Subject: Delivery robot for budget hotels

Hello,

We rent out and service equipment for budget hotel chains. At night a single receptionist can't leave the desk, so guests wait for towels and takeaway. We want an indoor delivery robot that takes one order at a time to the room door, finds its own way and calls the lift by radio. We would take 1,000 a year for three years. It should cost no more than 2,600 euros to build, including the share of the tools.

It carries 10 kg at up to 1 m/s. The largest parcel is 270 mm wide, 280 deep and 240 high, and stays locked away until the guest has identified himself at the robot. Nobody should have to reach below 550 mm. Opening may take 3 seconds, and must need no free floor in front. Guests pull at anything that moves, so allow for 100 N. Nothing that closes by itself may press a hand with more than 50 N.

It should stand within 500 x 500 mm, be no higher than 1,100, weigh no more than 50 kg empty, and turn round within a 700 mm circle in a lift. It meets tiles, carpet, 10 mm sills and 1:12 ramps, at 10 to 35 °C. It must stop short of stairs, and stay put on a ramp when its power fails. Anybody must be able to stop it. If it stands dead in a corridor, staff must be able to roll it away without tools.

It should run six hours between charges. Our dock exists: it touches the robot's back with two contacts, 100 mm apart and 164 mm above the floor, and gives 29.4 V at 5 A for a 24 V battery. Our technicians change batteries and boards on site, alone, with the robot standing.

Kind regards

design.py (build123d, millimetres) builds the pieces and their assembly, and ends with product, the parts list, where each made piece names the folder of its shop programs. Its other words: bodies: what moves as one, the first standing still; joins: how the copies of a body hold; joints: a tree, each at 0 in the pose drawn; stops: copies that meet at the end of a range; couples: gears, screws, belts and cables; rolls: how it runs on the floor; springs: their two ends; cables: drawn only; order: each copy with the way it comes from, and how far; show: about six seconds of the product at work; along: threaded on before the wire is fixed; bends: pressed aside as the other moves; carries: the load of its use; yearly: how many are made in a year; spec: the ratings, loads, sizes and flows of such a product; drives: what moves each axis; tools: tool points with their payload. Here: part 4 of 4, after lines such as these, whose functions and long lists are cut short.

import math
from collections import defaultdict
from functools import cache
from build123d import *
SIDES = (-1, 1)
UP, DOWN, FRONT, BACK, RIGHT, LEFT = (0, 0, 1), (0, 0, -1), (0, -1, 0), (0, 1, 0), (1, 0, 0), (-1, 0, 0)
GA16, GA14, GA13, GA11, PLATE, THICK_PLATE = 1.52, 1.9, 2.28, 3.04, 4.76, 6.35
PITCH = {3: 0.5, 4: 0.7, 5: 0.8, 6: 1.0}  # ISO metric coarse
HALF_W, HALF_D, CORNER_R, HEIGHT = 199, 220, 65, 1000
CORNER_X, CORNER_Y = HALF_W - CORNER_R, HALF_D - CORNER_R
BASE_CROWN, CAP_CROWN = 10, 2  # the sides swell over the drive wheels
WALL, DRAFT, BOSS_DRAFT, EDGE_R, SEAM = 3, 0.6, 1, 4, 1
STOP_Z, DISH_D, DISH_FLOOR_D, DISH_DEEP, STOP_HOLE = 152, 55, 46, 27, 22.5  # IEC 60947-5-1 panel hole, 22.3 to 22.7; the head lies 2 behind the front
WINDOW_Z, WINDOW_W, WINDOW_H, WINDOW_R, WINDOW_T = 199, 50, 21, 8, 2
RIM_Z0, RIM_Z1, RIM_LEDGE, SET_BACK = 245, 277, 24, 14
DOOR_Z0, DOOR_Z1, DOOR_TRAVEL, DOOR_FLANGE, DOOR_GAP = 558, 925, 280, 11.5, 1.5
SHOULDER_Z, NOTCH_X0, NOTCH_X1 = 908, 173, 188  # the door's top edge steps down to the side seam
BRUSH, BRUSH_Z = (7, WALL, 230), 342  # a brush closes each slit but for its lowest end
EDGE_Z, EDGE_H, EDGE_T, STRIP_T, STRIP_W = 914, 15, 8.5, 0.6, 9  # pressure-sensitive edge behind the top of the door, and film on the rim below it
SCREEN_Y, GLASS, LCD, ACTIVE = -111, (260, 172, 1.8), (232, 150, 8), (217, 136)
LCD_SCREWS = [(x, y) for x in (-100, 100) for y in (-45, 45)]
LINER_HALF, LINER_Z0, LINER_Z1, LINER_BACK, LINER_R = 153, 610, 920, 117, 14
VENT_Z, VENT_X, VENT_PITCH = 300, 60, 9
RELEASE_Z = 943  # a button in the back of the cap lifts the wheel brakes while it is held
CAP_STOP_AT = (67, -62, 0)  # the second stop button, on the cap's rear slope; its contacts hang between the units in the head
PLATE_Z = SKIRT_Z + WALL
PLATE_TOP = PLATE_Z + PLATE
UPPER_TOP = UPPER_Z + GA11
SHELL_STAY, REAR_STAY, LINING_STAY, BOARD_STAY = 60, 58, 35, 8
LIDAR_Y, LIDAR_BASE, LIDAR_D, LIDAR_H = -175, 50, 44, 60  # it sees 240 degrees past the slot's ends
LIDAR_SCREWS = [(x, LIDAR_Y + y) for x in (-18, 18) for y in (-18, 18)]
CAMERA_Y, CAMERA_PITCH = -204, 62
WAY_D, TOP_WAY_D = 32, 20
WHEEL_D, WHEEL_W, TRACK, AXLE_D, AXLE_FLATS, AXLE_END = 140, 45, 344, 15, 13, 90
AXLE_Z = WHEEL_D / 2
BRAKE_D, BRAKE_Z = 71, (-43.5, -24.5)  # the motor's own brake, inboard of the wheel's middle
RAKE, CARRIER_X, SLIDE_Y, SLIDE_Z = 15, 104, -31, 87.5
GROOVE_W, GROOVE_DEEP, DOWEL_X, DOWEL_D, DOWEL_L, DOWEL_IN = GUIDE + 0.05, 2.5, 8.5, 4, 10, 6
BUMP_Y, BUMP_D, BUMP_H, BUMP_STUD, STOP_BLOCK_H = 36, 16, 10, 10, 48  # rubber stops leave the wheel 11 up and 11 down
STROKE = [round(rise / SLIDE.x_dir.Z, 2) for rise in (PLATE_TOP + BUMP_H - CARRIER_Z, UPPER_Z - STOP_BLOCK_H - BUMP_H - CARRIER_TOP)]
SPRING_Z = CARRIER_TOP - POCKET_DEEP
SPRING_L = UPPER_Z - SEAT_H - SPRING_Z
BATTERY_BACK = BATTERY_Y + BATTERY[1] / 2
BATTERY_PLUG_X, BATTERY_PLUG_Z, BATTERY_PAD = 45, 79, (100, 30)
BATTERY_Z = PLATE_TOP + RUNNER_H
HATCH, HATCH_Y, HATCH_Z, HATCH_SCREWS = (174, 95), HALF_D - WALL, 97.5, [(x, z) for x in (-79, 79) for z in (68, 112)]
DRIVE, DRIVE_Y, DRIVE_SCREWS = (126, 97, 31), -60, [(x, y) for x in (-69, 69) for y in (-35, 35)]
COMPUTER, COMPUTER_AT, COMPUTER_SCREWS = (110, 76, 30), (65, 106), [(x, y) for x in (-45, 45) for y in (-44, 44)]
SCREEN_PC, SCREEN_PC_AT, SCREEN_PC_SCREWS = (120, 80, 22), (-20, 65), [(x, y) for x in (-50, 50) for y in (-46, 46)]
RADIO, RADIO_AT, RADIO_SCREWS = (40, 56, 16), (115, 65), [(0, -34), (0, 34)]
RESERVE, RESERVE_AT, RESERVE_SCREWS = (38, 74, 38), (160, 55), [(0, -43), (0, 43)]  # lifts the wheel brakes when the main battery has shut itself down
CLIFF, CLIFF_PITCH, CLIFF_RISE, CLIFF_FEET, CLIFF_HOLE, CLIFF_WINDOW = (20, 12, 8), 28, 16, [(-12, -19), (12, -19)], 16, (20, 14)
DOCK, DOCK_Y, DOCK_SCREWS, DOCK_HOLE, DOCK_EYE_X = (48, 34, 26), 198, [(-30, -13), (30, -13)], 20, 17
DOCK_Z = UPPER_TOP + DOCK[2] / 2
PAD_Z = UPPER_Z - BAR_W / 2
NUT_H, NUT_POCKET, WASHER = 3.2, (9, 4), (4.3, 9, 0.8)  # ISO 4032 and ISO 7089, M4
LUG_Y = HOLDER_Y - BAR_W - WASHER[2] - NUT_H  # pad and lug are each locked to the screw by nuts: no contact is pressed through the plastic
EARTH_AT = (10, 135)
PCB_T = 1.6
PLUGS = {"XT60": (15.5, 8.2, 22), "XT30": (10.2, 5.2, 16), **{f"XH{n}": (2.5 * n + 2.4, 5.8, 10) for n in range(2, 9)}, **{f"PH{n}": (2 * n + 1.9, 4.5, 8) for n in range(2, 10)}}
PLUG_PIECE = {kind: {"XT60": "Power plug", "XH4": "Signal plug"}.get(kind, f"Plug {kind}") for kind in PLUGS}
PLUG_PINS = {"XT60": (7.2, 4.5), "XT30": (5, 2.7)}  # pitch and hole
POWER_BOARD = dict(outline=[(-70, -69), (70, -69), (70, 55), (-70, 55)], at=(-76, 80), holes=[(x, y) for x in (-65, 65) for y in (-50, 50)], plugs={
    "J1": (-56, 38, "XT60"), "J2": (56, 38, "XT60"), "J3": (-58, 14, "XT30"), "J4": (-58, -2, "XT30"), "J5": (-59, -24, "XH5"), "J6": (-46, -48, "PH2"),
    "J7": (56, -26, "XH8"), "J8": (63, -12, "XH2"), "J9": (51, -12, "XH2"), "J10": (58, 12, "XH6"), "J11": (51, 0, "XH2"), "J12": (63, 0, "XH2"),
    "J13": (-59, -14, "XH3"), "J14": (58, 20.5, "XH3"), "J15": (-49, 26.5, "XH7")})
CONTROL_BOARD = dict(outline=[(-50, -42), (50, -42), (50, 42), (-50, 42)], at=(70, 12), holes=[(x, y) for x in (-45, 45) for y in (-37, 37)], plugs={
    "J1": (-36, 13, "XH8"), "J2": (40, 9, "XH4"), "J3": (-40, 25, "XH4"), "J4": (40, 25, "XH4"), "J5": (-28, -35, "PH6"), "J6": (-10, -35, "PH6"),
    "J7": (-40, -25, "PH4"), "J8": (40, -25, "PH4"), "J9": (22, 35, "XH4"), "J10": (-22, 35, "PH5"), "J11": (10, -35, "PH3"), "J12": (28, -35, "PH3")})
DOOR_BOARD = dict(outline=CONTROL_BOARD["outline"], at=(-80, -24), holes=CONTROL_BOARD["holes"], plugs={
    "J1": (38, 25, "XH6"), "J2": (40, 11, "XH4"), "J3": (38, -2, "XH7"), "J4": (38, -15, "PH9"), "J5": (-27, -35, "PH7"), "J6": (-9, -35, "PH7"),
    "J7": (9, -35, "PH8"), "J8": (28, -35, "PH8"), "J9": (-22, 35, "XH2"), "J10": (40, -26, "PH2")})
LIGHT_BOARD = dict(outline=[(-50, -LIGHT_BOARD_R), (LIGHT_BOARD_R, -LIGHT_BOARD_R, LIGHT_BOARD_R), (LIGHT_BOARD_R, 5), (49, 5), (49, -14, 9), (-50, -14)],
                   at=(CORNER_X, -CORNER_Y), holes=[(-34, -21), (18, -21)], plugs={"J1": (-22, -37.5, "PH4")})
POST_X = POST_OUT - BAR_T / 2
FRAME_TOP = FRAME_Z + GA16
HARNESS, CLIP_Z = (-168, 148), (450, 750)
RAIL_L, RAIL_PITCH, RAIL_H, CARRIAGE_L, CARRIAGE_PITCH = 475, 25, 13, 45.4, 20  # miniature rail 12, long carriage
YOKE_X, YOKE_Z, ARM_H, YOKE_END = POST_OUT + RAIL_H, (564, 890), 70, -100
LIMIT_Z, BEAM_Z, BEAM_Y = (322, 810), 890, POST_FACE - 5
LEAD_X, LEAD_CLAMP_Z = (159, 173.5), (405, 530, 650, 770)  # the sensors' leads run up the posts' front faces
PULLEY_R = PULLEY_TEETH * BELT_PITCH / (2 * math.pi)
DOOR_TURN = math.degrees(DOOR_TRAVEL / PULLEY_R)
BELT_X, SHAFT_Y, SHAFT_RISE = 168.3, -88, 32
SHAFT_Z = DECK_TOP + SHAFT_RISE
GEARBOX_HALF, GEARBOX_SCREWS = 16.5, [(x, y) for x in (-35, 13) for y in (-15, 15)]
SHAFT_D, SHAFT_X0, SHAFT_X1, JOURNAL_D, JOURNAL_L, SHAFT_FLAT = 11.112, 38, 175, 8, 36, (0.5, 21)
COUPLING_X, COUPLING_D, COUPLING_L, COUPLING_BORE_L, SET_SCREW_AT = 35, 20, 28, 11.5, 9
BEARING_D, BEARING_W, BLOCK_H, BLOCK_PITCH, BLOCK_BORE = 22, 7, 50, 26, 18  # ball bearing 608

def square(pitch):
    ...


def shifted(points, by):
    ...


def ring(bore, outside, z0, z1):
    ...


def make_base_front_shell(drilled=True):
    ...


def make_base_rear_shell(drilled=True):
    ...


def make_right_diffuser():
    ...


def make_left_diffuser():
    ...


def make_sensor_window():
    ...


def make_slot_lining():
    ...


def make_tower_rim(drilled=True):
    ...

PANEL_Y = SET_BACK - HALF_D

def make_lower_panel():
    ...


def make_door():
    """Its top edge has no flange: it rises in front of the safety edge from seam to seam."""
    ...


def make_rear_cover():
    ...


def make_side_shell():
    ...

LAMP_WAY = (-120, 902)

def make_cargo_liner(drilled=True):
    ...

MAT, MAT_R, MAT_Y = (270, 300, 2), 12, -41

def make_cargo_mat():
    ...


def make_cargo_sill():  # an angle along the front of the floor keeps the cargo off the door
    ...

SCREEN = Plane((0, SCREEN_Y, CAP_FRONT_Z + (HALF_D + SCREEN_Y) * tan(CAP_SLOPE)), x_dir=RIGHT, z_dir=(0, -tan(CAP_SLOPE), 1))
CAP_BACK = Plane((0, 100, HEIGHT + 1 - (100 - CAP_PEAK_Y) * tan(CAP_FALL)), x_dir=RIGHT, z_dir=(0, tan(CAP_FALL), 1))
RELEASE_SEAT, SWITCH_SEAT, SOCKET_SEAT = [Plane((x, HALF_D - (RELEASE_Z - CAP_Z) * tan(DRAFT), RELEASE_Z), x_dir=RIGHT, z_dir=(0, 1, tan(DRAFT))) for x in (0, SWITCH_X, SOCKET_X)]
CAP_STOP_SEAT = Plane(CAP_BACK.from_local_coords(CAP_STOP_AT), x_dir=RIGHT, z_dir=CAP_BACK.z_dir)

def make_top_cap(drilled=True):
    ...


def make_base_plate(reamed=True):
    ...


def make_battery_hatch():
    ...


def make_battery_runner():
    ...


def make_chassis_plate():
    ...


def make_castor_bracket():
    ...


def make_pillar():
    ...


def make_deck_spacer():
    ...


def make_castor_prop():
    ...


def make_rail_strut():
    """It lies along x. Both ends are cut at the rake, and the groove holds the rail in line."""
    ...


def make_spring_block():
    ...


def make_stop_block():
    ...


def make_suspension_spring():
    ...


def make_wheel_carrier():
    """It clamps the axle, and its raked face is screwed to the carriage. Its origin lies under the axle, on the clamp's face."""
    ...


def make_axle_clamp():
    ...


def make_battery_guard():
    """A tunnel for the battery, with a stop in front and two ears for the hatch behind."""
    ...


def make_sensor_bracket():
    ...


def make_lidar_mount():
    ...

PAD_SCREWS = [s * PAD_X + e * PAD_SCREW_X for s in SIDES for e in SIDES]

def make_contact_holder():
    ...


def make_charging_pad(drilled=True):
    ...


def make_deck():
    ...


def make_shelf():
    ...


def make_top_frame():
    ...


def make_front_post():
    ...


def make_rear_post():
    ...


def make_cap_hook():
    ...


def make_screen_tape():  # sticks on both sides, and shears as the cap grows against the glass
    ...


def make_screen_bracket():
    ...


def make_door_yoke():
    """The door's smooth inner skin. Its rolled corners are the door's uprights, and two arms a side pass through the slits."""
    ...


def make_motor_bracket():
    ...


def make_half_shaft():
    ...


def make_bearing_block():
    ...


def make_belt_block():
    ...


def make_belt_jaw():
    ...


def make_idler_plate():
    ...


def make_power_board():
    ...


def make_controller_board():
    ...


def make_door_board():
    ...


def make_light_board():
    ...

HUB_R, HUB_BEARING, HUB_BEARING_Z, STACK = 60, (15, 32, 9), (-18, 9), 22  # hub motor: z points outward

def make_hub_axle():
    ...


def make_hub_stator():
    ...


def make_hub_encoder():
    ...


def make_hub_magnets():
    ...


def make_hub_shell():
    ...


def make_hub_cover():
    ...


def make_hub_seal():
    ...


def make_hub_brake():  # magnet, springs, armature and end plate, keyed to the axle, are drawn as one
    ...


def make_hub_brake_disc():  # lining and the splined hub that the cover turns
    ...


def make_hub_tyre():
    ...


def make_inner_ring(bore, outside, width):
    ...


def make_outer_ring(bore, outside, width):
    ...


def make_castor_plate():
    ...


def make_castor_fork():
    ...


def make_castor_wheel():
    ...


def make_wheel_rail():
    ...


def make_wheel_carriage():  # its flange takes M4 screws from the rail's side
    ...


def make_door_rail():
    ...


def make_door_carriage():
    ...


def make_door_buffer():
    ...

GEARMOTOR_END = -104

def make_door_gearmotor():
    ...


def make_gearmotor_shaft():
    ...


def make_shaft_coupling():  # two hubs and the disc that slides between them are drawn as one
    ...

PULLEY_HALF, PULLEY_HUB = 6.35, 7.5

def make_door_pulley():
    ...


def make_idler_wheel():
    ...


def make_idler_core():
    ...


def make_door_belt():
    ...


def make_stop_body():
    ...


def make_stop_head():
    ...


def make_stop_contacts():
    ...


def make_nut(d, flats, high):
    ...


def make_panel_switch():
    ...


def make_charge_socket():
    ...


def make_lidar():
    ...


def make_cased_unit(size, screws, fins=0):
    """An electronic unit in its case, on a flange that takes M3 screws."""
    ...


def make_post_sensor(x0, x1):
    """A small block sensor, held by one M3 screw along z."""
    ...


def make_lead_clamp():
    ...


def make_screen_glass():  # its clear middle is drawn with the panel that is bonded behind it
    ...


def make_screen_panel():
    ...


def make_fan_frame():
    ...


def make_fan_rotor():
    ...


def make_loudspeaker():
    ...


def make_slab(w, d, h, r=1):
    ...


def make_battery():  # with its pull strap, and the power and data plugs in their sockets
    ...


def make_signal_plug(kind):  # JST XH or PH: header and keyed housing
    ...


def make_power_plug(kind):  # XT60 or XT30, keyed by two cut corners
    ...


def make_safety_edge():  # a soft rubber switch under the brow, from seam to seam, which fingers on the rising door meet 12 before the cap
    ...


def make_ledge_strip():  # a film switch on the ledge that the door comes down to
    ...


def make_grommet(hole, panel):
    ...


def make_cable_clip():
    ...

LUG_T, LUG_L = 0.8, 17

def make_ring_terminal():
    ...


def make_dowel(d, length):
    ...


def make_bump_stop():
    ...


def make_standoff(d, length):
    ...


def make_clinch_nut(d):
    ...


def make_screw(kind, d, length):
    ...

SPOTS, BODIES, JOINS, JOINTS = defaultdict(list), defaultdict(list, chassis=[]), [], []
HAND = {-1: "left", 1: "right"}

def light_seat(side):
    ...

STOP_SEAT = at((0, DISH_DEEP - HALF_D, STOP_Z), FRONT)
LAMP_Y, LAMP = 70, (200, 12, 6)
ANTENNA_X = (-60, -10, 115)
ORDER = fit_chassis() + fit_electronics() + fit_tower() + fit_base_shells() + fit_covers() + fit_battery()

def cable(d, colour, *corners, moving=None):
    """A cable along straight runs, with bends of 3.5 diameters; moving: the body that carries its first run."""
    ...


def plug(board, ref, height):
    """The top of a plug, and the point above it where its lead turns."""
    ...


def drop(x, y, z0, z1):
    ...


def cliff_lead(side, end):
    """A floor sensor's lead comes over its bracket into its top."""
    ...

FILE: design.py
def harness():
    power, control, door = POWER_BOARD, CONTROL_BOARD, DOOR_BOARD
    drive_top, stop_y = PLATE_TOP + DRIVE[2], STOP_SEAT.position.Y + 47
    pc_z, pc_left, pc_right = UPPER_TOP + 10, COMPUTER_AT[0] - COMPUTER[0] / 2, COMPUTER_AT[0] + COMPUTER[0] / 2
    head_z, head_left, head_back = FRAME_TOP + 10, SCREEN_PC_AT[0] - SCREEN_PC[0] / 2, SCREEN_PC_AT[1] + SCREEN_PC[1] / 2
    lug_y, (hx, hy), low = LUG_Y - 2.5, HARNESS, 211
    edge_x, edge_z = HALF_W - SET_BACK + EDGE_T / 2, EDGE_Z + EDGE_H / 2 - DOOR_Z1 + SHOULDER_Z
    pack_y, pack_z = BATTERY_BACK + 4.5, BATTERY_Z + BATTERY_PLUG_Z
    motor_y = SHAFT_Y - GEARMOTOR_END
    cables = [
        *[cable(4.5, colour, *[(x + k, y, z) for x, y, z in plug(power, "J1", 238 - k)], *drop(-40, 152 + k, 238 - k, 151), (k - 104, 152 + k, 151), (k - 104, pack_y, pack_z + k), (-BATTERY_PLUG_X, pack_y, pack_z + k))
          for k, colour in ((-2.5, "black"), (2.5, "red"))],  # battery, 4 mm2
        cable(2.5, "green", *plug(control, "J9", 222), *drop(-27, 155, 222, 152), (95, 155, 152), (95, pack_y - 1.5, pack_z), (BATTERY_PLUG_X, pack_y - 1.5, pack_z)),  # CAN to its gauge
        cable(6, "red", *plug(power, "J2", 238), *drop(-72, -89, 238, 130), *drop(-45, -89, 105, drive_top)),  # servo drive, 2 x 2.5 mm2
        cable(3, "red", *plug(power, "J3", 229), *drop(-39, 164, 229, PAD_Z), (-102, 162, PAD_Z), (-102, lug_y, PAD_Z), (PAD_SCREWS[0] - LUG_L, lug_y, PAD_Z)),  # charging pads
        cable(3, "black", *plug(power, "J3", 225), *drop(-32, 164, 225, PAD_Z), (-8, lug_y, PAD_Z), (PAD_SCREWS[2] - LUG_L, lug_y, PAD_Z)),
        cable(3.5, "black", *plug(power, "J4", 283), *drop(hx - 0.35, hy - 4.65, 360, 860), (-148, 137, 880), (-120, 165, 900), SOCKET_SEAT.offset(-42).origin, SOCKET_SEAT.offset(-18).origin),  # charging socket; the shells' leads have service loops
        cable(2.5, "black", *plug(power, "J5", 290), *drop(hx - 0.7, hy, 370, 970), (-124, 168, 950), SWITCH_SEAT.offset(-45).origin, SWITCH_SEAT.offset(-28).origin),  # power switch
        cable(2.5, "yellow", *[(x + 3, y, z) for x, y, z in plug(power, "J5", 296)], *drop(hx - 5, hy, 385, 950), (-125, 128, 932), (CAP_STOP_AT[0], 128, 932),
              CAP_STOP_SEAT.offset(-66).origin, CAP_STOP_SEAT.offset(-47).origin),  # stop button on the cap, from the same plug
        cable(3, "yellow", *plug(power, "J6", 216), *drop(-80, -88, 216, 162), (-80, 40, 162), (-40, 40, 162), (-14, -110, STOP_Z), (-14, stop_y, STOP_Z)),  # stop button, first contact
        cable(3, "yellow", *drop(50, -95, drive_top, 140), (50, -10, 140), (14, -10, STOP_Z), (14, stop_y, STOP_Z)),  # its second contact
        cable(3, "black", *plug(power, "J9", 218), (-45, -100, 203), (-52, -165, 200), (-LIDAR_BASE / 2, -165, 200)),  # lidar supply
        cable(3, "black", *plug(power, "J7", low), *plug(control, "J1", low)[::-1]),  # controller supply, watchdog, precharge and sense lines
        cable(3, "black", *plug(power, "J8", 214), *drop(-2, 100, 214, pc_z), (pc_left, 100, pc_z)),  # computer supply
        cable(3.5, "red", *plug(power, "J10", 292), *plug(door, "J1", 292)[::-1]),  # door board supply
        cable(2.5, "black", *plug(power, "J12", 275), (10, 150, 275), (10, 195, VENT_Z), (VENT_X - 30, 195, VENT_Z)),  # fan
        cable(2.5, "green", *plug(control, "J2", low), (130, 0, low), *drop(77, -89, low, 110), *drop(30, -70, 110, drive_top)),  # CAN to the drive
        cable(2.5, "green", *plug(control, "J3", 314), *plug(door, "J2", 314)[::-1]),  # CAN to the door board
        cable(2.5, "green", *plug(control, "J4", low), (133, 45, low), (133, 76, pc_z), (pc_right, 76, pc_z)),  # CAN to the computer
        cable(2.5, "grey", *plug(control, "J10", 216), (0, 150, 216), (0, 166, DOCK_Z), (0, DOCK_Y - DOCK[1] / 2, DOCK_Z)),  # dock sensor
        cable(4, "blue", (pc_right, 90, pc_z), (140, 90, pc_z), (134, -50, pc_z), (48, -60, 203), (52, -165, 203), (LIDAR_BASE / 2, -165, 203)),  # lidar Ethernet
        cable(3, "black", (pc_right, 105, pc_z), (146, 105, pc_z), (146, 20, pc_z + 8), (100, -105, WINDOW_Z + 6), (52, -185, WINDOW_Z + 6), (52, CAMERA_Y - 7, WINDOW_Z + 6), (26, CAMERA_Y - 7, WINDOW_Z + 6)),  # camera USB
        cable(4, "red", *plug(door, "J3", 300), (-30, 44, 298), (0, 44, SHAFT_Z + 7), (0, motor_y, SHAFT_Z + 7)),  # door motor and its encoder
        cable(2.5, "grey", *plug(door, "J5", LIMIT_Z[0]), (-137, BEAM_Y, LIMIT_Z[0]), (6 - POST_X, BEAM_Y, LIMIT_Z[0])),  # limit switches
        cable(2.5, "grey", *plug(door, "J6", 340), (-119, BEAM_Y, 340), *drop(-LEAD_X[1], BEAM_Y, 340, LIMIT_Z[1] - 4)),
        cable(2.5, "grey", *plug(door, "J7", 348), (-101, BEAM_Y, 348), *drop(-LEAD_X[0], BEAM_Y, 348, BEAM_Z - 4)),  # light beam
        cable(2.5, "grey", *plug(door, "J8", 336), (-53, BEAM_Y, 336), *drop(LEAD_X[0], BEAM_Y, 336, BEAM_Z - 4)),
        cable(2.5, "grey", *plug(door, "J4", 326), (120, BEAM_Y, 326), *drop(LEAD_X[1], BEAM_Y, 326, 845), (edge_x, 10 - CORNER_Y, edge_z), (edge_x, -CORNER_Y, edge_z)),  # safety edge
        cable(0.4, "white", *plug(door, "J10", 308), (-100, -120, 308), (-114, -170, RIM_Z1), (-114, PANEL_Y - 0.5, RIM_Z1)),  # flat tail of the ledge strip
        *[cable(2.5, "grey", *plug(control, ref, z), (x, -60, z), (s * 110, -135, z), *cliff_lead(s, -1)) for s, ref, x, z in ((-1, "J5", 20, 316), (1, "J6", 80, 310))],  # floor sensors
        *[cable(2.5, "grey", *plug(control, ref, z), (x, 165, z), *cliff_lead(s, 1)) for s, ref, x, z in ((-1, "J11", 20, 230), (1, "J12", 90, 226))],
        cable(2.5, "white", *plug(door, "J9", 340), *drop(hx - 3, hy - 3, 400, 870), (-145, 145, LAMP_WAY[1]), (LAMP_WAY[0], 145, LAMP_WAY[1]), (LAMP_WAY[0], 105, LAMP_WAY[1]),
              (LAMP_WAY[0], LAMP_Y, LINER_Z1 - 6), (-LAMP[0] / 2, LAMP_Y, LINER_Z1 - 6)),  # cargo lamp
        cable(3.5, "black", *plug(power, "J11", 350), *drop(hx + 2.6, hy - 2.6, 410, 950), (-125, 60, head_z), (head_left, 60, head_z)),  # screen computer supply
        cable(4, "blue", (pc_right, 125, pc_z), (138, 125, pc_z), (134, 125, 225), (95, 115, 360), *drop(hx + 2.4, hy + 2.4, 420, 957), (-120, 78, head_z), (head_left, 78, head_z)),  # its Ethernet
        cable(2.5, "black", (-VENT_X - 20, 178, VENT_Z), (-120, 178, VENT_Z), *drop(hx - 3, hy + 3, 390, 944), (-135, 140, 944), (-110, 94, head_z), (head_left, 94, head_z)),  # loudspeaker
        cable(2.5, "yellow", *plug(power, "J15", 300), *drop(hx, hy + 5, 375, 962), (-120, 165, 955), (-30, 175, RELEASE_Z), RELEASE_SEAT.offset(-45).origin, RELEASE_SEAT.offset(-28).origin),  # brake release
        cable(2.5, "red", (RESERVE_AT[0], RESERVE_AT[1] + RESERVE[1] / 2, 940), (RESERVE_AT[0], 118, 940), (124, 168, 944), (30, 176, 944),
              RELEASE_SEAT.from_local_coords((4, 0, -45)), RELEASE_SEAT.from_local_coords((4, 0, -28))),  # its own battery
        cable(3, "black", (SCREEN_PC_AT[0] + SCREEN_PC[0] / 2, RADIO_AT[1], head_z), (RADIO_AT[0] - RADIO[0] / 2, RADIO_AT[1], head_z)),  # radio USB
        cable(3.5, "black", (0, head_back - SCREEN_PC[1], head_z), SCREEN.offset(-45).origin, SCREEN.offset(-LCD[2]).origin),  # display and touch
        cable(2, "silver", (EARTH_AT[0] - LUG_L, EARTH_AT[1], PLATE_Z - 2.5), *drop(EARTH_AT[0] - LUG_L - 9, EARTH_AT[1], PLATE_Z - 2.5, 0))]
    for s, light, brake, way in ((-1, "J7", "J13", (-82, -97)), (1, "J8", "J14", (75, -103))):
        u, v, kind = LIGHT_BOARD["plugs"]["J1"]
        x, y, z = (light_seat(s) * Pos(u, v, PCB_T + PLUGS[kind][2])).position
        to_light = [*plug(control, light, low - 1), *(drop(x, y, low - 1, z) if s > 0 else drop(-72, -102, low - 1, 145) + drop(x, y, 145, z))]
        brake_x, carrier = s * (TRACK / 2 + BRAKE_Z[0] + 6), f"{HAND[s]} suspension"
        cables += [
            cable(6, "black", (s * (TRACK / 2 - AXLE_END), 0, AXLE_Z), (s * 60, 0, AXLE_Z), (s * 57, -26, 124), *drop(s * 18, -50, 124, drive_top), moving=carrier),  # hub motor
            cable(2.5, "black", *drop(brake_x, 0, AXLE_Z + BRAKE_D / 2, 150), (brake_x, -40, 135), (brake_x, -75, 155), *drop(*way, 155, 226), *plug(power, brake, 226)[::-1], moving=carrier),  # its brake
            *[cable(1.3, colour, *[(u + k, v + k / 2, w) for u, v, w in to_light]) for k, colour in ((-1.3, "red"), (0, "white"), (1.3, "blue"))]]  # 5 V and two returns
    for x in ANTENNA_X:
        tip, back = CAP_BACK.from_local_coords((x, 35, -WALL - 1)), head_back if x < RADIO_AT[0] else RADIO_AT[1] + RADIO[1] / 2
        cables.append(cable(1.2, "black", (x, back, head_z), (x, tip.Y, head_z), tip))
    return cables


# ---------------------------------------------------------------- assembly and product

def copies(piece, shape):
    return [spot * shape for spot in SPOTS[piece]]


def made(folder, material, finish):
    return {"folder": folder, "material": material, "finish": finish}


def bought(name, material=None, finish=None, grams=None, threads=None, **more):
    return {key: value for key, value in dict(bought=name, material=material, finish=finish, grams=grams, threads=threads, **more).items() if value}


def thread(male, d, z0, z1, pitch=None, x=0, y=0):
    return {"male": male, "d": d, "pitch": pitch or PITCH[d], "from": [x, y, z0], "to": [x, y, z1]}


def female(d, points, z0, z1):
    return [thread(False, d, z0, z1, x=x, y=y) for x, y in points]


def standoff(d, length):
    return bought(f"male-female hexagon standoff M{d} x {length} + {2 * d}, brass", "brass", "brass", round(0.023 * d * d * length, 1), [thread(True, d, 0, -2 * d), thread(False, d, length, length - 2 * d)])


WHITE, OPAL, BLACK, ZINC, ALU = "#ecebec plastic", "#ffffff plastic", "black paint", "zinc steel", "aluminium"
BAR_ALLOY, SHEET_ALLOY, SHEET_STEEL = "aluminium 6061-T6", "aluminium 5052-H32", "steel DC01"
HUB = "hub servo motor 5.5 inch, 24 V 150 W, 5 N m, 9 N m peak, 1024-line encoder, with a spring-applied brake of 3 N m, 0.25 A"
WHEEL_GUIDE = "profile rail and carriage 15, flanged, 90 long, 11.4 kN"
CASTOR = "swivel castor, top plate 60 x 60, 63 x 20 polyurethane, 50 kg"
TOUCH = "touchscreen display 10.1 inch with cover glass, 12 V 5 W"
ESTOP = "emergency stop button 22 mm, low 31 mm head, twist release, 2 NC"
SWITCH = "panel push switch 19 mm, latching, 5 A"
RELEASE = "panel push switch 19 mm, momentary, 5 A"
SOCKET = "DC panel socket 5.5 x 2.5, M12, 30 V 5 A"
RAIL = "profile rail and carriage miniature 12, long, 475 long, 3.72 kN, with a second carriage"
WORM = "worm gear motor 24 V 100 rpm, 1.3 N m at stall, 0.65 N m rated, 58 x 40, two 8 mm shafts, Hall encoder"
IDLER = "toothed idler pulley HTD 3M, 24 teeth, on two ball bearings, bore 5"
FAN = "axial fan 60 x 60 x 15, 12 V 1.6 W"

if __name__ == "__main__":
    assembly = Compound(children=[
        *copies("Base front shell", make_base_front_shell()),  # Base front shell
        *copies("Base rear shell", make_base_rear_shell()),  # Base rear shell
        *copies("Left diffuser", make_left_diffuser()),  # Left diffuser
        *copies("Right diffuser", make_right_diffuser()),  # Right diffuser
        *copies("Sensor window", make_sensor_window()),  # Sensor window
        *copies("Slot lining", make_slot_lining()),  # Slot lining
        *copies("Tower rim", make_tower_rim()),  # Tower rim
        *copies("Lower panel", make_lower_panel()),  # Lower panel
        *copies("Door", make_door()),  # Door
        *copies("Side shell", make_side_shell()),  # Side shell
        *copies("Rear cover", make_rear_cover()),  # Rear cover
        *copies("Top cap", make_top_cap()),  # Top cap
        *copies("Cargo liner", make_cargo_liner()),  # Cargo liner
        *copies("Cargo mat", make_cargo_mat()),  # Cargo mat
        *copies("Cargo sill", make_cargo_sill()),  # Cargo sill
        *copies("Base plate", make_base_plate()),  # Base plate
        *copies("Battery hatch", make_battery_hatch()),  # Battery hatch
        *copies("Chassis plate", make_chassis_plate()),  # Chassis plate
        *copies("Castor bracket", make_castor_bracket()),  # Castor bracket
        *copies("Castor prop", make_castor_prop()),  # Castor prop
        *copies("Pillar", make_pillar()),  # Pillar
        *copies("Deck spacer", make_deck_spacer()),  # Deck spacer
        *copies("Rail strut", make_rail_strut()),  # Rail strut
        *copies("Spring block", make_spring_block()),  # Spring block
        *copies("Stop block", make_stop_block()),  # Stop block
        *copies("Suspension spring", make_suspension_spring()),  # Suspension spring
        *copies("Wheel carrier", make_wheel_carrier()),  # Wheel carrier
        *copies("Axle clamp", make_axle_clamp()),  # Axle clamp
        *copies("Battery guard", make_battery_guard()),  # Battery guard
        *copies("Battery runner", make_battery_runner()),  # Battery runner
        *copies("Sensor bracket", make_sensor_bracket()),  # Sensor bracket
        *copies("Lidar mount", make_lidar_mount()),  # Lidar mount
        *copies("Contact holder", make_contact_holder()),  # Contact holder
        *copies("Charging pad", make_charging_pad()),  # Charging pad
        *copies("Deck", make_deck()),  # Deck
        *copies("Shelf", make_shelf()),  # Shelf
        *copies("Top frame", make_top_frame()),  # Top frame
        *copies("Front post", make_front_post()),  # Front post
        *copies("Rear post", make_rear_post()),  # Rear post
        *copies("Cap hook", make_cap_hook()),  # Cap hook
        *copies("Screen tape", make_screen_tape()),  # Screen tape
        *copies("Screen bracket", make_screen_bracket()),  # Screen bracket
        *copies("Door yoke", make_door_yoke()),  # Door yoke
        *copies("Motor bracket", make_motor_bracket()),  # Motor bracket
        *copies("Half shaft", make_half_shaft()),  # Half shaft
        *copies("Bearing block", make_bearing_block()),  # Bearing block
        *copies("Belt block", make_belt_block()),  # Belt block
        *copies("Belt jaw", make_belt_jaw()),  # Belt jaw
        *copies("Idler plate", make_idler_plate()),  # Idler plate
        *copies("Power board", make_power_board()),  # Power board
        *copies("Controller board", make_controller_board()),  # Controller board
        *copies("Door board", make_door_board()),  # Door board
        *copies("Light board", make_light_board()),  # Light board
        *copies("Hub axle", make_hub_axle()),  # Hub axle
        *copies("Hub stator", make_hub_stator()),  # Hub stator
        *copies("Hub encoder", make_hub_encoder()),  # Hub encoder
        *copies("Hub shell", make_hub_shell()),  # Hub shell
        *copies("Hub magnets", make_hub_magnets()),  # Hub magnets
        *copies("Hub cover", make_hub_cover()),  # Hub cover
        *copies("Hub seal", make_hub_seal()),  # Hub seal
        *copies("Hub brake", make_hub_brake()),  # Hub brake
        *copies("Hub brake disc", make_hub_brake_disc()),  # Hub brake disc
        *copies("Hub tyre", make_hub_tyre()),  # Hub tyre
        *copies("Hub bearing inner", make_inner_ring(*HUB_BEARING)),  # Hub bearing inner
        *copies("Hub bearing outer", make_outer_ring(*HUB_BEARING)),  # Hub bearing outer
        *copies("Castor plate", make_castor_plate()),  # Castor plate
        *copies("Castor fork", make_castor_fork()),  # Castor fork
        *copies("Castor wheel", make_castor_wheel()),  # Castor wheel
        *copies("Wheel rail", make_wheel_rail()),  # Wheel rail
        *copies("Wheel carriage", make_wheel_carriage()),  # Wheel carriage
        *copies("Dowel", make_dowel(DOWEL_D, DOWEL_L)),  # Dowel
        *copies("Bump stop", make_bump_stop()),  # Bump stop
        *copies("Battery", make_battery()),  # Battery
        *copies("Battery pad", make_slab(*BATTERY_PAD, HATCH_Y - BATTERY_BACK)),  # Battery pad
        *copies("Servo drive", make_cased_unit(DRIVE, DRIVE_SCREWS)),  # Servo drive
        *copies("Navigation computer", make_cased_unit(COMPUTER, COMPUTER_SCREWS, 12)),  # Navigation computer
        *copies("Screen computer", make_cased_unit(SCREEN_PC, SCREEN_PC_SCREWS, 13)),  # Screen computer
        *copies("Lift radio", make_cased_unit(RADIO, RADIO_SCREWS)),  # Lift radio
        *copies("Release battery", make_cased_unit(RESERVE, RESERVE_SCREWS)),  # Release battery
        *copies("Antenna", make_slab(40, 14, 1)),  # Antenna
        *copies("Lidar", make_lidar()),  # Lidar
        *copies("Depth camera", make_cased_unit((52, 18, 10), [(s * CAMERA_PITCH / 2, 0) for s in SIDES])),  # Depth camera
        *copies("Floor sensor", make_cased_unit(CLIFF, [(s * CLIFF_PITCH / 2, 0) for s in SIDES])),  # Floor sensor
        *copies("Dock sensor", make_cased_unit(DOCK, DOCK_SCREWS)),  # Dock sensor
        *copies("Safety edge", make_safety_edge()),  # Safety edge
        *copies("Ledge strip", make_ledge_strip()),  # Ledge strip
        *copies("Slit brush", make_slab(*BRUSH, 0.3)),  # Slit brush
        *copies("Limit switch", make_post_sensor(-6, YOKE_X - POST_X - 1.5)),  # Limit switch
        *copies("Beam sensor", make_post_sensor(-12, 6)),  # Beam sensor
        *copies("Screen glass", make_screen_glass()),  # Screen glass
        *copies("Screen panel", make_screen_panel()),  # Screen panel
        *copies("Stop button body", make_stop_body()),  # Stop button body
        *copies("Stop button head", make_stop_head()),  # Stop button head
        *copies("Stop button nut", make_nut(22, 26, 6)),  # Stop button nut
        *copies("Stop button contacts", make_stop_contacts()),  # Stop button contacts
        *copies("Power switch", make_panel_switch()),  # Power switch
        *copies("Power switch nut", make_nut(19, 22, 3)),  # Power switch nut
        *copies("Release button", make_panel_switch()),  # Release button
        *copies("Release button nut", make_nut(19, 22, 3)),  # Release button nut
        *copies("Charge socket", make_charge_socket()),  # Charge socket
        *copies("Charge socket nut", make_nut(12, 14, 3)),  # Charge socket nut
        *copies("Door rail", make_door_rail()),  # Door rail
        *copies("Door carriage", make_door_carriage()),  # Door carriage
        *copies("Door buffer", make_door_buffer()),  # Door buffer
        *copies("Door gearmotor", make_door_gearmotor()),  # Door gearmotor
        *copies("Gearmotor shaft", make_gearmotor_shaft()),  # Gearmotor shaft
        *copies("Shaft coupling", make_shaft_coupling()),  # Shaft coupling
        *copies("Shaft bearing inner", make_inner_ring(JOURNAL_D, BEARING_D, BEARING_W)),  # Shaft bearing inner
        *copies("Shaft bearing outer", make_outer_ring(JOURNAL_D, BEARING_D, BEARING_W)),  # Shaft bearing outer
        *copies("Door pulley", make_door_pulley()),  # Door pulley
        *copies("Idler wheel", make_idler_wheel()),  # Idler wheel
        *copies("Idler core", make_idler_core()),  # Idler core
        *copies("Door belt", make_door_belt()),  # Door belt
        *copies("Fan frame", make_fan_frame()),  # Fan frame
        *copies("Fan rotor", make_fan_rotor()),  # Fan rotor
        *copies("Loudspeaker", make_loudspeaker()),  # Loudspeaker
        *copies("Cargo lamp", make_slab(*LAMP)),  # Cargo lamp
        *copies("Signal plug", make_signal_plug("XH4")),  # Signal plug
        *copies("Plug XH2", make_signal_plug("XH2")),  # Plug XH2
        *copies("Plug XH3", make_signal_plug("XH3")),  # Plug XH3
        *copies("Plug XH5", make_signal_plug("XH5")),  # Plug XH5
        *copies("Plug XH6", make_signal_plug("XH6")),  # Plug XH6
        *copies("Plug XH7", make_signal_plug("XH7")),  # Plug XH7
        *copies("Plug XH8", make_signal_plug("XH8")),  # Plug XH8
        *copies("Plug PH2", make_signal_plug("PH2")),  # Plug PH2
        *copies("Plug PH3", make_signal_plug("PH3")),  # Plug PH3
        *copies("Plug PH4", make_signal_plug("PH4")),  # Plug PH4
        *copies("Plug PH5", make_signal_plug("PH5")),  # Plug PH5
        *copies("Plug PH6", make_signal_plug("PH6")),  # Plug PH6
        *copies("Plug PH7", make_signal_plug("PH7")),  # Plug PH7
        *copies("Plug PH8", make_signal_plug("PH8")),  # Plug PH8
        *copies("Plug PH9", make_signal_plug("PH9")),  # Plug PH9
        *copies("Power plug", make_power_plug("XT60")),  # Power plug
        *copies("Plug XT30", make_power_plug("XT30")),  # Plug XT30
        *copies("Chassis grommet", make_grommet(WAY_D, GA11)),  # Chassis grommet
        *copies("Top grommet", make_grommet(TOP_WAY_D, GA16)),  # Top grommet
        *copies("Cable clip", make_cable_clip()),  # Cable clip
        *copies("Lead clamp", make_lead_clamp()),  # Lead clamp
        *copies("Ring terminal", make_ring_terminal()),  # Ring terminal
        *copies("Board standoff", make_standoff(3, BOARD_STAY)),  # Board standoff
        *copies("Lining standoff", make_standoff(4, LINING_STAY)),  # Lining standoff
        *copies("Shell standoff", make_standoff(4, SHELL_STAY)),  # Shell standoff
        *copies("Rear standoff", make_standoff(4, REAR_STAY)),  # Rear standoff
        *copies("Clinch nut M3", make_clinch_nut(3)),  # Clinch nut M3
        *copies("Clinch nut M4", make_clinch_nut(4)),  # Clinch nut M4
        *copies("Insert M3", ring(3, 4, -4, 0)),  # Insert M3
        *copies("Washer M4", ring(*WASHER[:2], 0, WASHER[2])),  # Washer M4
        *copies("Nut M4", make_nut(4, 7, NUT_H)),  # Nut M4
        *copies("Nut M5", make_nut(5, 8, 4.7)),  # Nut M5
        *copies("Screw M3x5", make_screw("button", 3, 5)),  # Screw M3x5
        *copies("Screw M3x6", make_screw("button", 3, 6)),  # Screw M3x6
        *copies("Screw M3x8", make_screw("button", 3, 8)),  # Screw M3x8
        *copies("Screw M4x6", make_screw("button", 4, 6)),  # Screw M4x6
        *copies("Screw M4x8", make_screw("button", 4, 8)),  # Screw M4x8
        *copies("Screw M4x10", make_screw("button", 4, 10)),  # Screw M4x10
        *copies("Screw M4x12", make_screw("button", 4, 12)),  # Screw M4x12
        *copies("Screw M4x16", make_screw("button", 4, 16)),  # Screw M4x16
        *copies("Screw M4x20", make_screw("button", 4, 20)),  # Screw M4x20
        *copies("Screw M5x12", make_screw("button", 5, 12)),  # Screw M5x12
        *copies("Screw M5x25", make_screw("button", 5, 25)),  # Screw M5x25
        *copies("Screw M6x8", make_screw("button", 6, 8)),  # Screw M6x8
        *copies("Screw M6x12", make_screw("button", 6, 12)),  # Screw M6x12
        *copies("Screw M6x14", make_screw("button", 6, 14)),  # Screw M6x14
        *copies("Screw M6x16", make_screw("button", 6, 16)),  # Screw M6x16
        *copies("Cap screw M3x10", make_screw("cap", 3, 10)),  # Cap screw M3x10
        *copies("Cap screw M3x12", make_screw("cap", 3, 12)),  # Cap screw M3x12
        *copies("Cap screw M4x16", make_screw("cap", 4, 16)),  # Cap screw M4x16
        *copies("Cap screw M6x16", make_screw("cap", 6, 16)),  # Cap screw M6x16
        *copies("Countersunk screw M4x40", make_screw("countersunk", 4, 40)),  # Countersunk screw M4x40
        *copies("Set screw M4x5", make_screw("set", 4, 5)),  # Set screw M4x5
        *copies("Tapping screw 3.5x9.5", make_screw("tapping", 3.5, 9.5)),  # Tapping screw 3.5x9.5
    ])

product = {
    "name": "Hotel delivery robot",
    "yearly": 1000,
    "pieces": {
        "Base front shell": made("base_front_shell", "PC-ABS", WHITE),
        "Base rear shell": made("base_rear_shell", "PC-ABS", WHITE),
        "Left diffuser": made("left_diffuser", "PC", OPAL),
        "Right diffuser": made("right_diffuser", "PC", OPAL),
        "Sensor window": made("sensor_window", "acrylic", "#9a9aa8 plastic"),
        "Slot lining": made("slot_lining", "ABS", "#4a454c plastic"),
        "Tower rim": made("tower_rim", "ABS", WHITE),
        "Lower panel": made("lower_panel", "ABS", WHITE),
        "Door": made("door", "ABS", WHITE),
        "Side shell": made("side_shell", "ABS", WHITE),
        "Rear cover": made("rear_cover", "ABS", WHITE),
        "Top cap": made("top_cap", "ABS", WHITE),
        "Cargo liner": made("cargo_liner", "ABS", WHITE),
        "Cargo mat": made("cargo_mat", "silicone", "grey rubber"),
        "Base plate": made("base_plate", "mild steel S235", BLACK),
        "Battery hatch": made("battery_hatch", SHEET_STEEL, "#ecebec paint"),
        "Chassis plate": made("chassis_plate", SHEET_ALLOY, ALU),
        "Castor bracket": made("castor_bracket", "mild steel S235", ZINC),
        "Castor prop": made("castor_prop", BAR_ALLOY, ALU),
        "Pillar": made("pillar", BAR_ALLOY, ALU),
        "Deck spacer": made("deck_spacer", BAR_ALLOY, ALU),
        "Rail strut": made("rail_strut", BAR_ALLOY, ALU),
        "Spring block": made("spring_block", BAR_ALLOY, ALU),
        "Stop block": made("stop_block", BAR_ALLOY, ALU),
        "Suspension spring": made("suspension_spring", "spring steel", "steel"),
        "Wheel carrier": made("wheel_carrier", BAR_ALLOY, ALU),
        "Axle clamp": made("axle_clamp", "mild steel S235", ZINC),
        "Battery guard": made("battery_guard", SHEET_STEEL, BLACK),
        "Battery runner": made("battery_runner", "acetal (POM)", "black plastic"),
        "Sensor bracket": made("sensor_bracket", SHEET_STEEL, ZINC),
        "Lidar mount": made("lidar_mount", SHEET_STEEL, BLACK),
        "Contact holder": made("contact_holder", "acetal (POM)", "black plastic"),
        "Charging pad": made("charging_pad", "brass C260", "nickel"),
        "Deck": made("deck", SHEET_STEEL, BLACK),
        "Shelf": made("shelf", SHEET_STEEL, ZINC),
        "Top frame": made("top_frame", SHEET_ALLOY, ALU),
        "Front post": made("front_post", BAR_ALLOY, ALU),
        "Rear post": made("rear_post", BAR_ALLOY, ALU),
        "Cap hook": made("cap_hook", SHEET_STEEL, ZINC),
        "Screen bracket": made("screen_bracket", SHEET_STEEL, ZINC),
        "Door yoke": made("door_yoke", SHEET_ALLOY, ALU),
        "Motor bracket": made("motor_bracket", SHEET_STEEL, ZINC),
        "Half shaft": made("half_shaft", "stainless steel 303", "stainless steel"),
        "Bearing block": made("bearing_block", BAR_ALLOY, ALU),
        "Belt block": made("belt_block", BAR_ALLOY, ALU),
        "Belt jaw": made("belt_jaw", "aluminium 6063-T6", ALU),
        "Idler plate": made("idler_plate", "mild steel S235", ZINC),
        "Power board": made("power_board", "FR4", "green plastic"),
        "Controller board": made("controller_board", "FR4", "green plastic"),
        "Door board": made("door_board", "FR4", "green plastic"),
        "Light board": made("light_board", "FR4", "white plastic"),
        "Cargo sill": made("cargo_sill", "aluminium 6063-T6", ALU),
        "Screen tape": made("screen_tape", "foam", "black rubber"),
        "Hub axle": bought(HUB, "steel", "steel", 130),
        "Hub stator": bought(HUB, "electrical steel and copper", "copper", 1150),
        "Hub encoder": bought(HUB, "FR4", "green plastic", 10),
        "Hub shell": bought(HUB, "aluminium", "aluminium", 220),
        "Hub magnets": bought(HUB, "steel and NdFeB", "nickel", 340),
        "Hub cover": bought(HUB, "aluminium", "aluminium", 115),
        "Hub seal": bought(HUB, "rubber", "black rubber", 3),
        "Hub brake": bought(HUB, "steel and copper", "blackened steel", 370),
        "Hub brake disc": bought(HUB, "steel and friction lining", "steel", 40),
        "Hub tyre": bought(HUB, "rubber", "black rubber", 230),
        "Hub bearing inner": bought(HUB, "bearing steel", "steel", 10),
        "Hub bearing outer": bought(HUB, "bearing steel", "steel", 20),
        "Castor plate": bought(CASTOR, "zinc steel", ZINC, 86),
        "Castor fork": bought(CASTOR, "zinc steel", ZINC, 105),
        "Castor wheel": bought(CASTOR, "polyurethane", "dark grey rubber", 55),
        "Wheel rail": bought(WHEEL_GUIDE, "bearing steel", "ground steel", 131),
        "Wheel carriage": bought(WHEEL_GUIDE, "bearing steel", "ground steel", 170),
        "Dowel": bought("ISO2338 4x10"),
        "Bump stop": bought("rubber buffer 16 x 10, one steel stud M6 x 10", "rubber", "black rubber", 4, [thread(True, 6, 0, -BUMP_STUD)]),
        "Battery": bought("lithium battery pack 24 V 20 Ah, 30 A, with protection board, thermistor, CAN gauge, XT60 socket and pull strap", "plastic", "blue plastic", 4000),
        "Battery pad": bought("self-adhesive foam pad 100 x 30 x 30, squeezed to 22", "foam", "black rubber", 10),
        "Servo drive": bought("dual hub servo drive 24 V, 2 x 15 A, 30 A peak, CAN, 24 V stop input", "aluminium", BLACK, 430),
        "Navigation computer": bought("fanless computer 12 V 18 W, CAN, two Ethernet ports and USB", "aluminium", "dark grey paint", 480),
        "Screen computer": bought("Android computer 12 V 8 W, with WLAN, 4G and audio amplifier", "aluminium", ALU, 240),
        "Lift radio": bought("LoRa radio modem, USB, 5 V 0.5 W", "aluminium", BLACK, 55),
        "Release battery": bought("flanged battery case with eight CR123A lithium cells, 24 V 1.4 Ah, 1 A", "plastic", "black plastic", 170),
        "Antenna": bought("self-adhesive film antenna with coaxial lead", "plastic", "black plastic", 1),
        "Lidar": bought("2D lidar sensor 270 degrees, 25 m, Ethernet, 12 V 3 W", "plastic", "black plastic", 150, female(3, shifted(LIDAR_SCREWS, (0, -LIDAR_Y)), 0, 6)),
        "Depth camera": bought("time-of-flight depth camera, USB, 5 V 1.5 W", "plastic", "black plastic", 20),
        "Floor sensor": bought("infrared time-of-flight floor sensor, 2 degree beam, 2 m, 100 Hz, 5 V 0.2 W", "plastic", "black plastic", 4),
        "Dock sensor": bought("docking sensor with ultrasonic ranger and two infrared beacon receivers, 5 V 0.2 W", "plastic", "black plastic", 30),
        "Safety edge": bought("self-adhesive pressure-sensitive safety edge 8.5 x 15, 450 long, trips at 5 N, 8k2 end resistor", "rubber", "light grey rubber", 41),
        "Ledge strip": bought("self-adhesive pressure-sensitive film sensor 9 x 0.6, trips at 3 N, 8k2 end resistor", "plastic", WHITE, 3),
        "Slit brush": bought("self-adhesive brush strip of soft felt pile, 3 x 7, 230 long", "felt", "light grey plastic", 1.5, flexible=True),
        "Limit switch": bought("inductive proximity sensor 12 V, NPN, 2.5 mm on all metals", "plastic", "orange plastic", 5),
        "Beam sensor": bought("through-beam light sensor head 12 V", "plastic", "black plastic", 4),
        "Screen glass": bought(TOUCH, "glass", "#0c0c10 paint", 70),
        "Screen panel": bought(TOUCH, "glass and steel", "#1260e0 paint", 430, female(3, LCD_SCREWS, -LCD[2], 5 - LCD[2])),
        "Stop button body": bought(ESTOP, "pa6", "light grey plastic", 12, [thread(True, 22, -13, -0.5, 1.5)]),
        "Stop button head": bought(ESTOP, "pa6", "#c81e28 plastic", 9),
        "Stop button nut": bought(ESTOP, "pa6", "grey plastic", 2, [thread(False, 22, 0, 6, 1.5)]),
        "Stop button contacts": bought(ESTOP, "pa6", "grey plastic", 28),
        "Power switch": bought(SWITCH, "stainless steel", "stainless steel", 18, [thread(True, 19, -16, 0, 1)]),
        "Power switch nut": bought(SWITCH, "brass", "nickel", 3, [thread(False, 19, 0, 3, 1)]),
        "Release button": bought(RELEASE, "stainless steel", "stainless steel", 18, [thread(True, 19, -16, 0, 1)]),
        "Release button nut": bought(RELEASE, "brass", "nickel", 3, [thread(False, 19, 0, 3, 1)]),
        "Charge socket": bought(SOCKET, "pa6", "black plastic", 2.6, [thread(True, 12, -14, 0, 1)]),
        "Charge socket nut": bought(SOCKET, "brass", "nickel", 1.5, [thread(False, 12, 0, 3, 1)]),
        "Door rail": bought(RAIL, "bearing steel", "ground steel", 309),

        "Door carriage": bought(RAIL, "bearing steel", "ground steel", 54, female(3, square(CARRIAGE_PITCH), RAIL_H, RAIL_H - 4)),
        "Door buffer": bought("rubber buffer 12 x 10, with a steel bush for an M3 screw", "rubber", "black rubber", 1.3),
        "Door gearmotor": bought(WORM, "zinc alloy", "zinc alloy", 400, female(4, GEARBOX_SCREWS, GEARBOX_HALF, GEARBOX_HALF - 7)),
        "Gearmotor shaft": bought(WORM, "steel", "steel", 25),
        "Shaft coupling": bought("Oldham coupling 20 x 28, bores 8, M4 set screw holes, 1.6 N m, takes 1.5 mm and 3 degrees", "aluminium", ALU, 18,
                                 [{"male": False, "d": 4, "pitch": 0.7, "from": [JOURNAL_D / 2, 0, s * SET_SCREW_AT], "to": [COUPLING_D / 2, 0, s * SET_SCREW_AT]} for s in SIDES]),
        "Shaft bearing inner": bought("BEARING 608"),
        "Shaft bearing outer": bought("BEARING 608"),
        "Door pulley": bought("flanged toothed pulley 24-3M-09, bore 8, one M4 set screw hole", "aluminium 6061", ALU, 14.3, [{"male": False, "d": 4, "pitch": 0.7, "from": [4, 0, -PULLEY_HALF - PULLEY_HUB / 2], "to": [8, 0, -PULLEY_HALF - PULLEY_HUB / 2]}]),
        "Idler wheel": bought(IDLER, "aluminium 6061", ALU, 14),
        "Idler core": bought(IDLER, "bearing steel", "steel", 4),
        "Door belt": bought("timing belt round-tooth 3 mm, 9 wide, endless, 1200 long, 400 teeth", "rubber", "black rubber", 23, flexible=True),
        "Fan frame": bought(FAN, "pbt", "black plastic", 24),
        "Fan rotor": bought(FAN, "pbt", "dark grey plastic", 17),
        "Loudspeaker": bought("voice loudspeaker 2 inch, square flange, 4 ohm, 5 W", "steel", BLACK, 110),
        "Cargo lamp": bought("self-adhesive LED light bar 12 V 2 W", "plastic", OPAL, 16),
        **{PLUG_PIECE[kind]: bought(f"JST {kind[:2]} connector, {kind[2]} ways, {3 if 'XH' in kind else 2} A a way, header and keyed plug", "pa6", "white plastic", round(math.prod(size) / 900, 1))
           for kind, size in PLUGS.items() if kind not in PLUG_PINS},
        "Plug XT30": bought("XT30 connector 15 A, board socket and keyed plug", "pa6", "yellow plastic", 2),
        "Power plug": bought("XT60 connector 30 A, board socket and keyed plug", "pa6", "yellow plastic", 7),
        "Chassis grommet": bought("rubber grommet for a 32 mm hole, 3 mm panel", "rubber", "black rubber", 3.5),
        "Top grommet": bought("rubber grommet for a 20 mm hole, 1.5 mm panel", "rubber", "black rubber", 1.8),
        "Cable clip": bought("nylon cable clamp 13 mm with long tab, M4", "pa6", "black plastic", 1.5),
        "Lead clamp": bought("nylon twin cable clamp for 2.5 mm leads, M3", "pa6", "black plastic", 1.3),
        "Ring terminal": bought("crimp ring terminal M4, 1.5-2.5 mm2", "copper", "tin", 1),
        "Board standoff": standoff(3, BOARD_STAY),
        "Lining standoff": standoff(4, LINING_STAY),
        "Shell standoff": standoff(4, SHELL_STAY),
        "Rear standoff": standoff(4, REAR_STAY),
        "Clinch nut M3": bought("CLINCH M3"),
        "Clinch nut M4": bought("CLINCH M4"),
        "Insert M3": bought("INSERT M3x4"),
        "Washer M4": bought("ISO7089 M4"),
        "Nut M4": bought("ISO4032 M4"),
        "Nut M5": bought("ISO4032 M5"),
        "Screw M3x5": bought("ISO7380 M3x5"),
        "Screw M3x6": bought("ISO7380 M3x6"),
        "Screw M3x8": bought("ISO7380 M3x8"),
        "Screw M4x6": bought("ISO7380 M4x6"),
        "Screw M4x8": bought("ISO7380 M4x8"),
        "Screw M4x10": bought("ISO7380 M4x10"),
        "Screw M4x12": bought("ISO7380 M4x12"),
        "Screw M4x16": bought("ISO7380 M4x16"),
        "Screw M4x20": bought("ISO7380 M4x20"),
        "Screw M5x12": bought("ISO7380 M5x12"),
        "Screw M5x25": bought("ISO7380 M5x25"),
        "Screw M6x8": bought("ISO7380 M6x8"),
        "Screw M6x12": bought("ISO7380 M6x12"),
        "Screw M6x14": bought("ISO7380 M6x14"),
        "Screw M6x16": bought("ISO7380 M6x16"),
        "Cap screw M3x10": bought("ISO4762 M3x10"),
        "Cap screw M3x12": bought("ISO4762 M3x12"),
        "Cap screw M4x16": bought("ISO4762 M4x16"),
        "Cap screw M6x16": bought("ISO4762 M6x16"),
        "Countersunk screw M4x40": bought("ISO10642 M4x40"),
        "Set screw M4x5": bought("ISO4026 M4x5"),
        "Tapping screw 3.5x9.5": bought("TAPPING 3.5x9.5"),
    },
    "bodies": dict(BODIES),
    # Screws in metal and set screws go in with medium threadlocker, which is not listed
    "joins": JOINS,
    "joints": JOINTS,
    "stops": [
        {"joint": "door", "at": 0, "between": ["Door carriage-2", "Door buffer-2"]},
        {"joint": "door", "at": DOOR_TRAVEL, "between": ["Door carriage-1", "Door buffer-1"]},
        *[{"joint": f"{HAND[s]} suspension", "at": end, "between": [f"Wheel carrier-{k}", f"Bump stop-{k + 2 * upper}"]} for k, s in enumerate(SIDES, 1) for upper, end in enumerate(STROKE)]],
    "couples": [
        *[{"follows": "door", "drive": "door shaft", "ratio": math.radians(PULLEY_R), "between": [f"Belt jaw-{k}", f"Door pulley-{k}"], "belt": f"Door belt-{k}"} for k in (1, 2)],
        {"follows": "left idler", "drive": "door shaft", "between": ["Idler wheel-1", "Door pulley-1"], "belt": "Door belt-1"},
        {"follows": "right idler", "drive": "door shaft", "between": ["Idler wheel-2", "Door pulley-2"], "belt": "Door belt-2"}],
    "bends": [[f"Slit brush-{k}", "Door yoke-1"] for k in (1, 2)],
    "springs": [{"copy": f"Suspension spring-{k}", "from": [f"{HAND[s]} suspension", [s * CARRIER_X, 0, SPRING_Z]], "to": ["chassis", [s * CARRIER_X, 0, SPRING_Z + SPRING_L]]} for k, s in enumerate(SIDES, 1)],
    "rolls": {"along": list(FRONT), "wheels": [["left wheel", "Hub tyre-1"], ["right wheel", "Hub tyre-2"], *[[name, BODIES[name][0]] for name in BODIES if name.endswith("castor wheel")]]},
    "drives": [
        {"joint": "left wheel", "by": ["Hub stator-1", "Hub magnets-1"], "rated": 5, "peak": 9, "speed": 820, "brake": True},  # 1 m/s
        {"joint": "right wheel", "by": ["Hub stator-2", "Hub magnets-2"], "rated": 5, "peak": 9, "speed": 820, "brake": True},
        {"joint": "door shaft", "by": ["Door gearmotor-1", "Gearmotor shaft-1"], "rated": 0.49, "peak": 0.49, "speed": 600, "brake": True}],  # held to that by its current limit; no brake of its own: the worm locks itself
    "tools": [{"on": "Cargo mat-1", "at": [0, MAT_Y, LINER_Z0 + 4], "payload_kg": 10}],
    "carries": [{"on": ["Cargo mat-1"], "newtons": 100}],
    # Rails. 24 V, 30 A: battery, power board J1, fuse F1, main relay K1 (coil through the power switch, J5). K1 and K2 are rated 30 A at 30 V DC.
    #   J1 has pins and J2 sleeves, so neither XT60 lead fits the other's socket.
    #   24 V switched, 25 A: stop relay K2, whose coil lies in series with the cap's stop button (J5), the front one's first contact (J6) and the controller's watchdog (J7).
    #     The controller precharges this rail through 22 ohm before K2 closes, measures it, and won't start again unless it has seen it fall.
    #     Behind its fuse F5, 3 A, relay K3 feeds the door motor and relay K4 the wheel brakes.
    #   24 V auxiliary, fuse F4, 5 A: the door board's logic, and converters for 12 V (navigation), 12 V (head) and 5 V, 3 A each.
    #   Charge, 29.4 V, 5 A: pads (J3) and socket (J4), each through diodes of its own and with a sense line to the controller, then fuse F2.
    # Hub motors and their encoders: servo drive, 2 x 12 A peak, fed from J2, CAN from controller J2; one lead through each axle.
    #   The front stop button's second contact opens the drive's own stop input, and it ramps down in 0.75 s.
    #   Both contacts of the front button get their 24 V through the cap's button, whose two contacts lie in series, so either button does the same. A capacitor holds K2 and K4 for 1 s or more; a diode keeps it from feeding the drive's stop input back through the front button.
    #   The drive speeds up at 0.5 m/s2. The map holds the speed to 0.3 m/s at sills and on ramps, and to 0.5 m/s near stairs; it reverses at 0.2 m/s.
    # Wheel brakes, 2 x 0.25 A: power J13, J14. Their springs close them when K2 or K4 drops: stop button, watchdog, power switch or flat battery.
    #   The release button (J15) then feeds them from the battery through F3 and K4's rest contact, and the robot rolls freely while it is held.
    #   The release battery comes in through two more ways of J15. A diode for each battery keeps the main one from charging it.
    #   J15 feeds the button through the seventh way, which the door motor's lead (door J3, same kind, six wires) leaves empty: put in here, that lead can't lift the brakes.
    # Door motor and encoder: H-bridge on the door board (J3), limited to 0.59 A (0.49 N m) rising and 0.24 A falling, fed from power J10, CAN from controller J3.
    #   K3 has no capacitor: stop button or watchdog cut the motor within 20 ms. Limit switches: J5, J6. Lamp: J9.
    #   Safety edge (J4) and light beam (J7, J8) block rising, and the ledge strip (J10) falling, by wire; the program then backs the door off by 40.
    # Floor sensors: controller J5, J6 (front), J11, J12 (rear). Dock sensor: J10. Battery gauge: CAN, J9. Light boards: J7, J8. Fan: power J12.
    # Lidar: power J9, and Ethernet to the navigation computer (power J8; CAN to controller J4). Depth camera: USB to that computer.
    # Screen computer: power J11 and Ethernet; it serves the display, loudspeaker, lift radio and antennas.
    "cables": harness(),
    "order": ORDER,
    "show": [
        {"light": True, "seconds": 0.3},
        {"move": {"roll": 600}, "seconds": 2},
        {"move": {"door shaft": DOOR_TURN}, "seconds": 2.3},
        {"move": {"door shaft": 0}, "seconds": 2.3}],
    "spec": {"grams": 41000, "size": [2 * (HALF_W + BASE_CROWN), 2 * HALF_D, HEIGHT + 23], "volts": 24, "run_hours": 6},
}
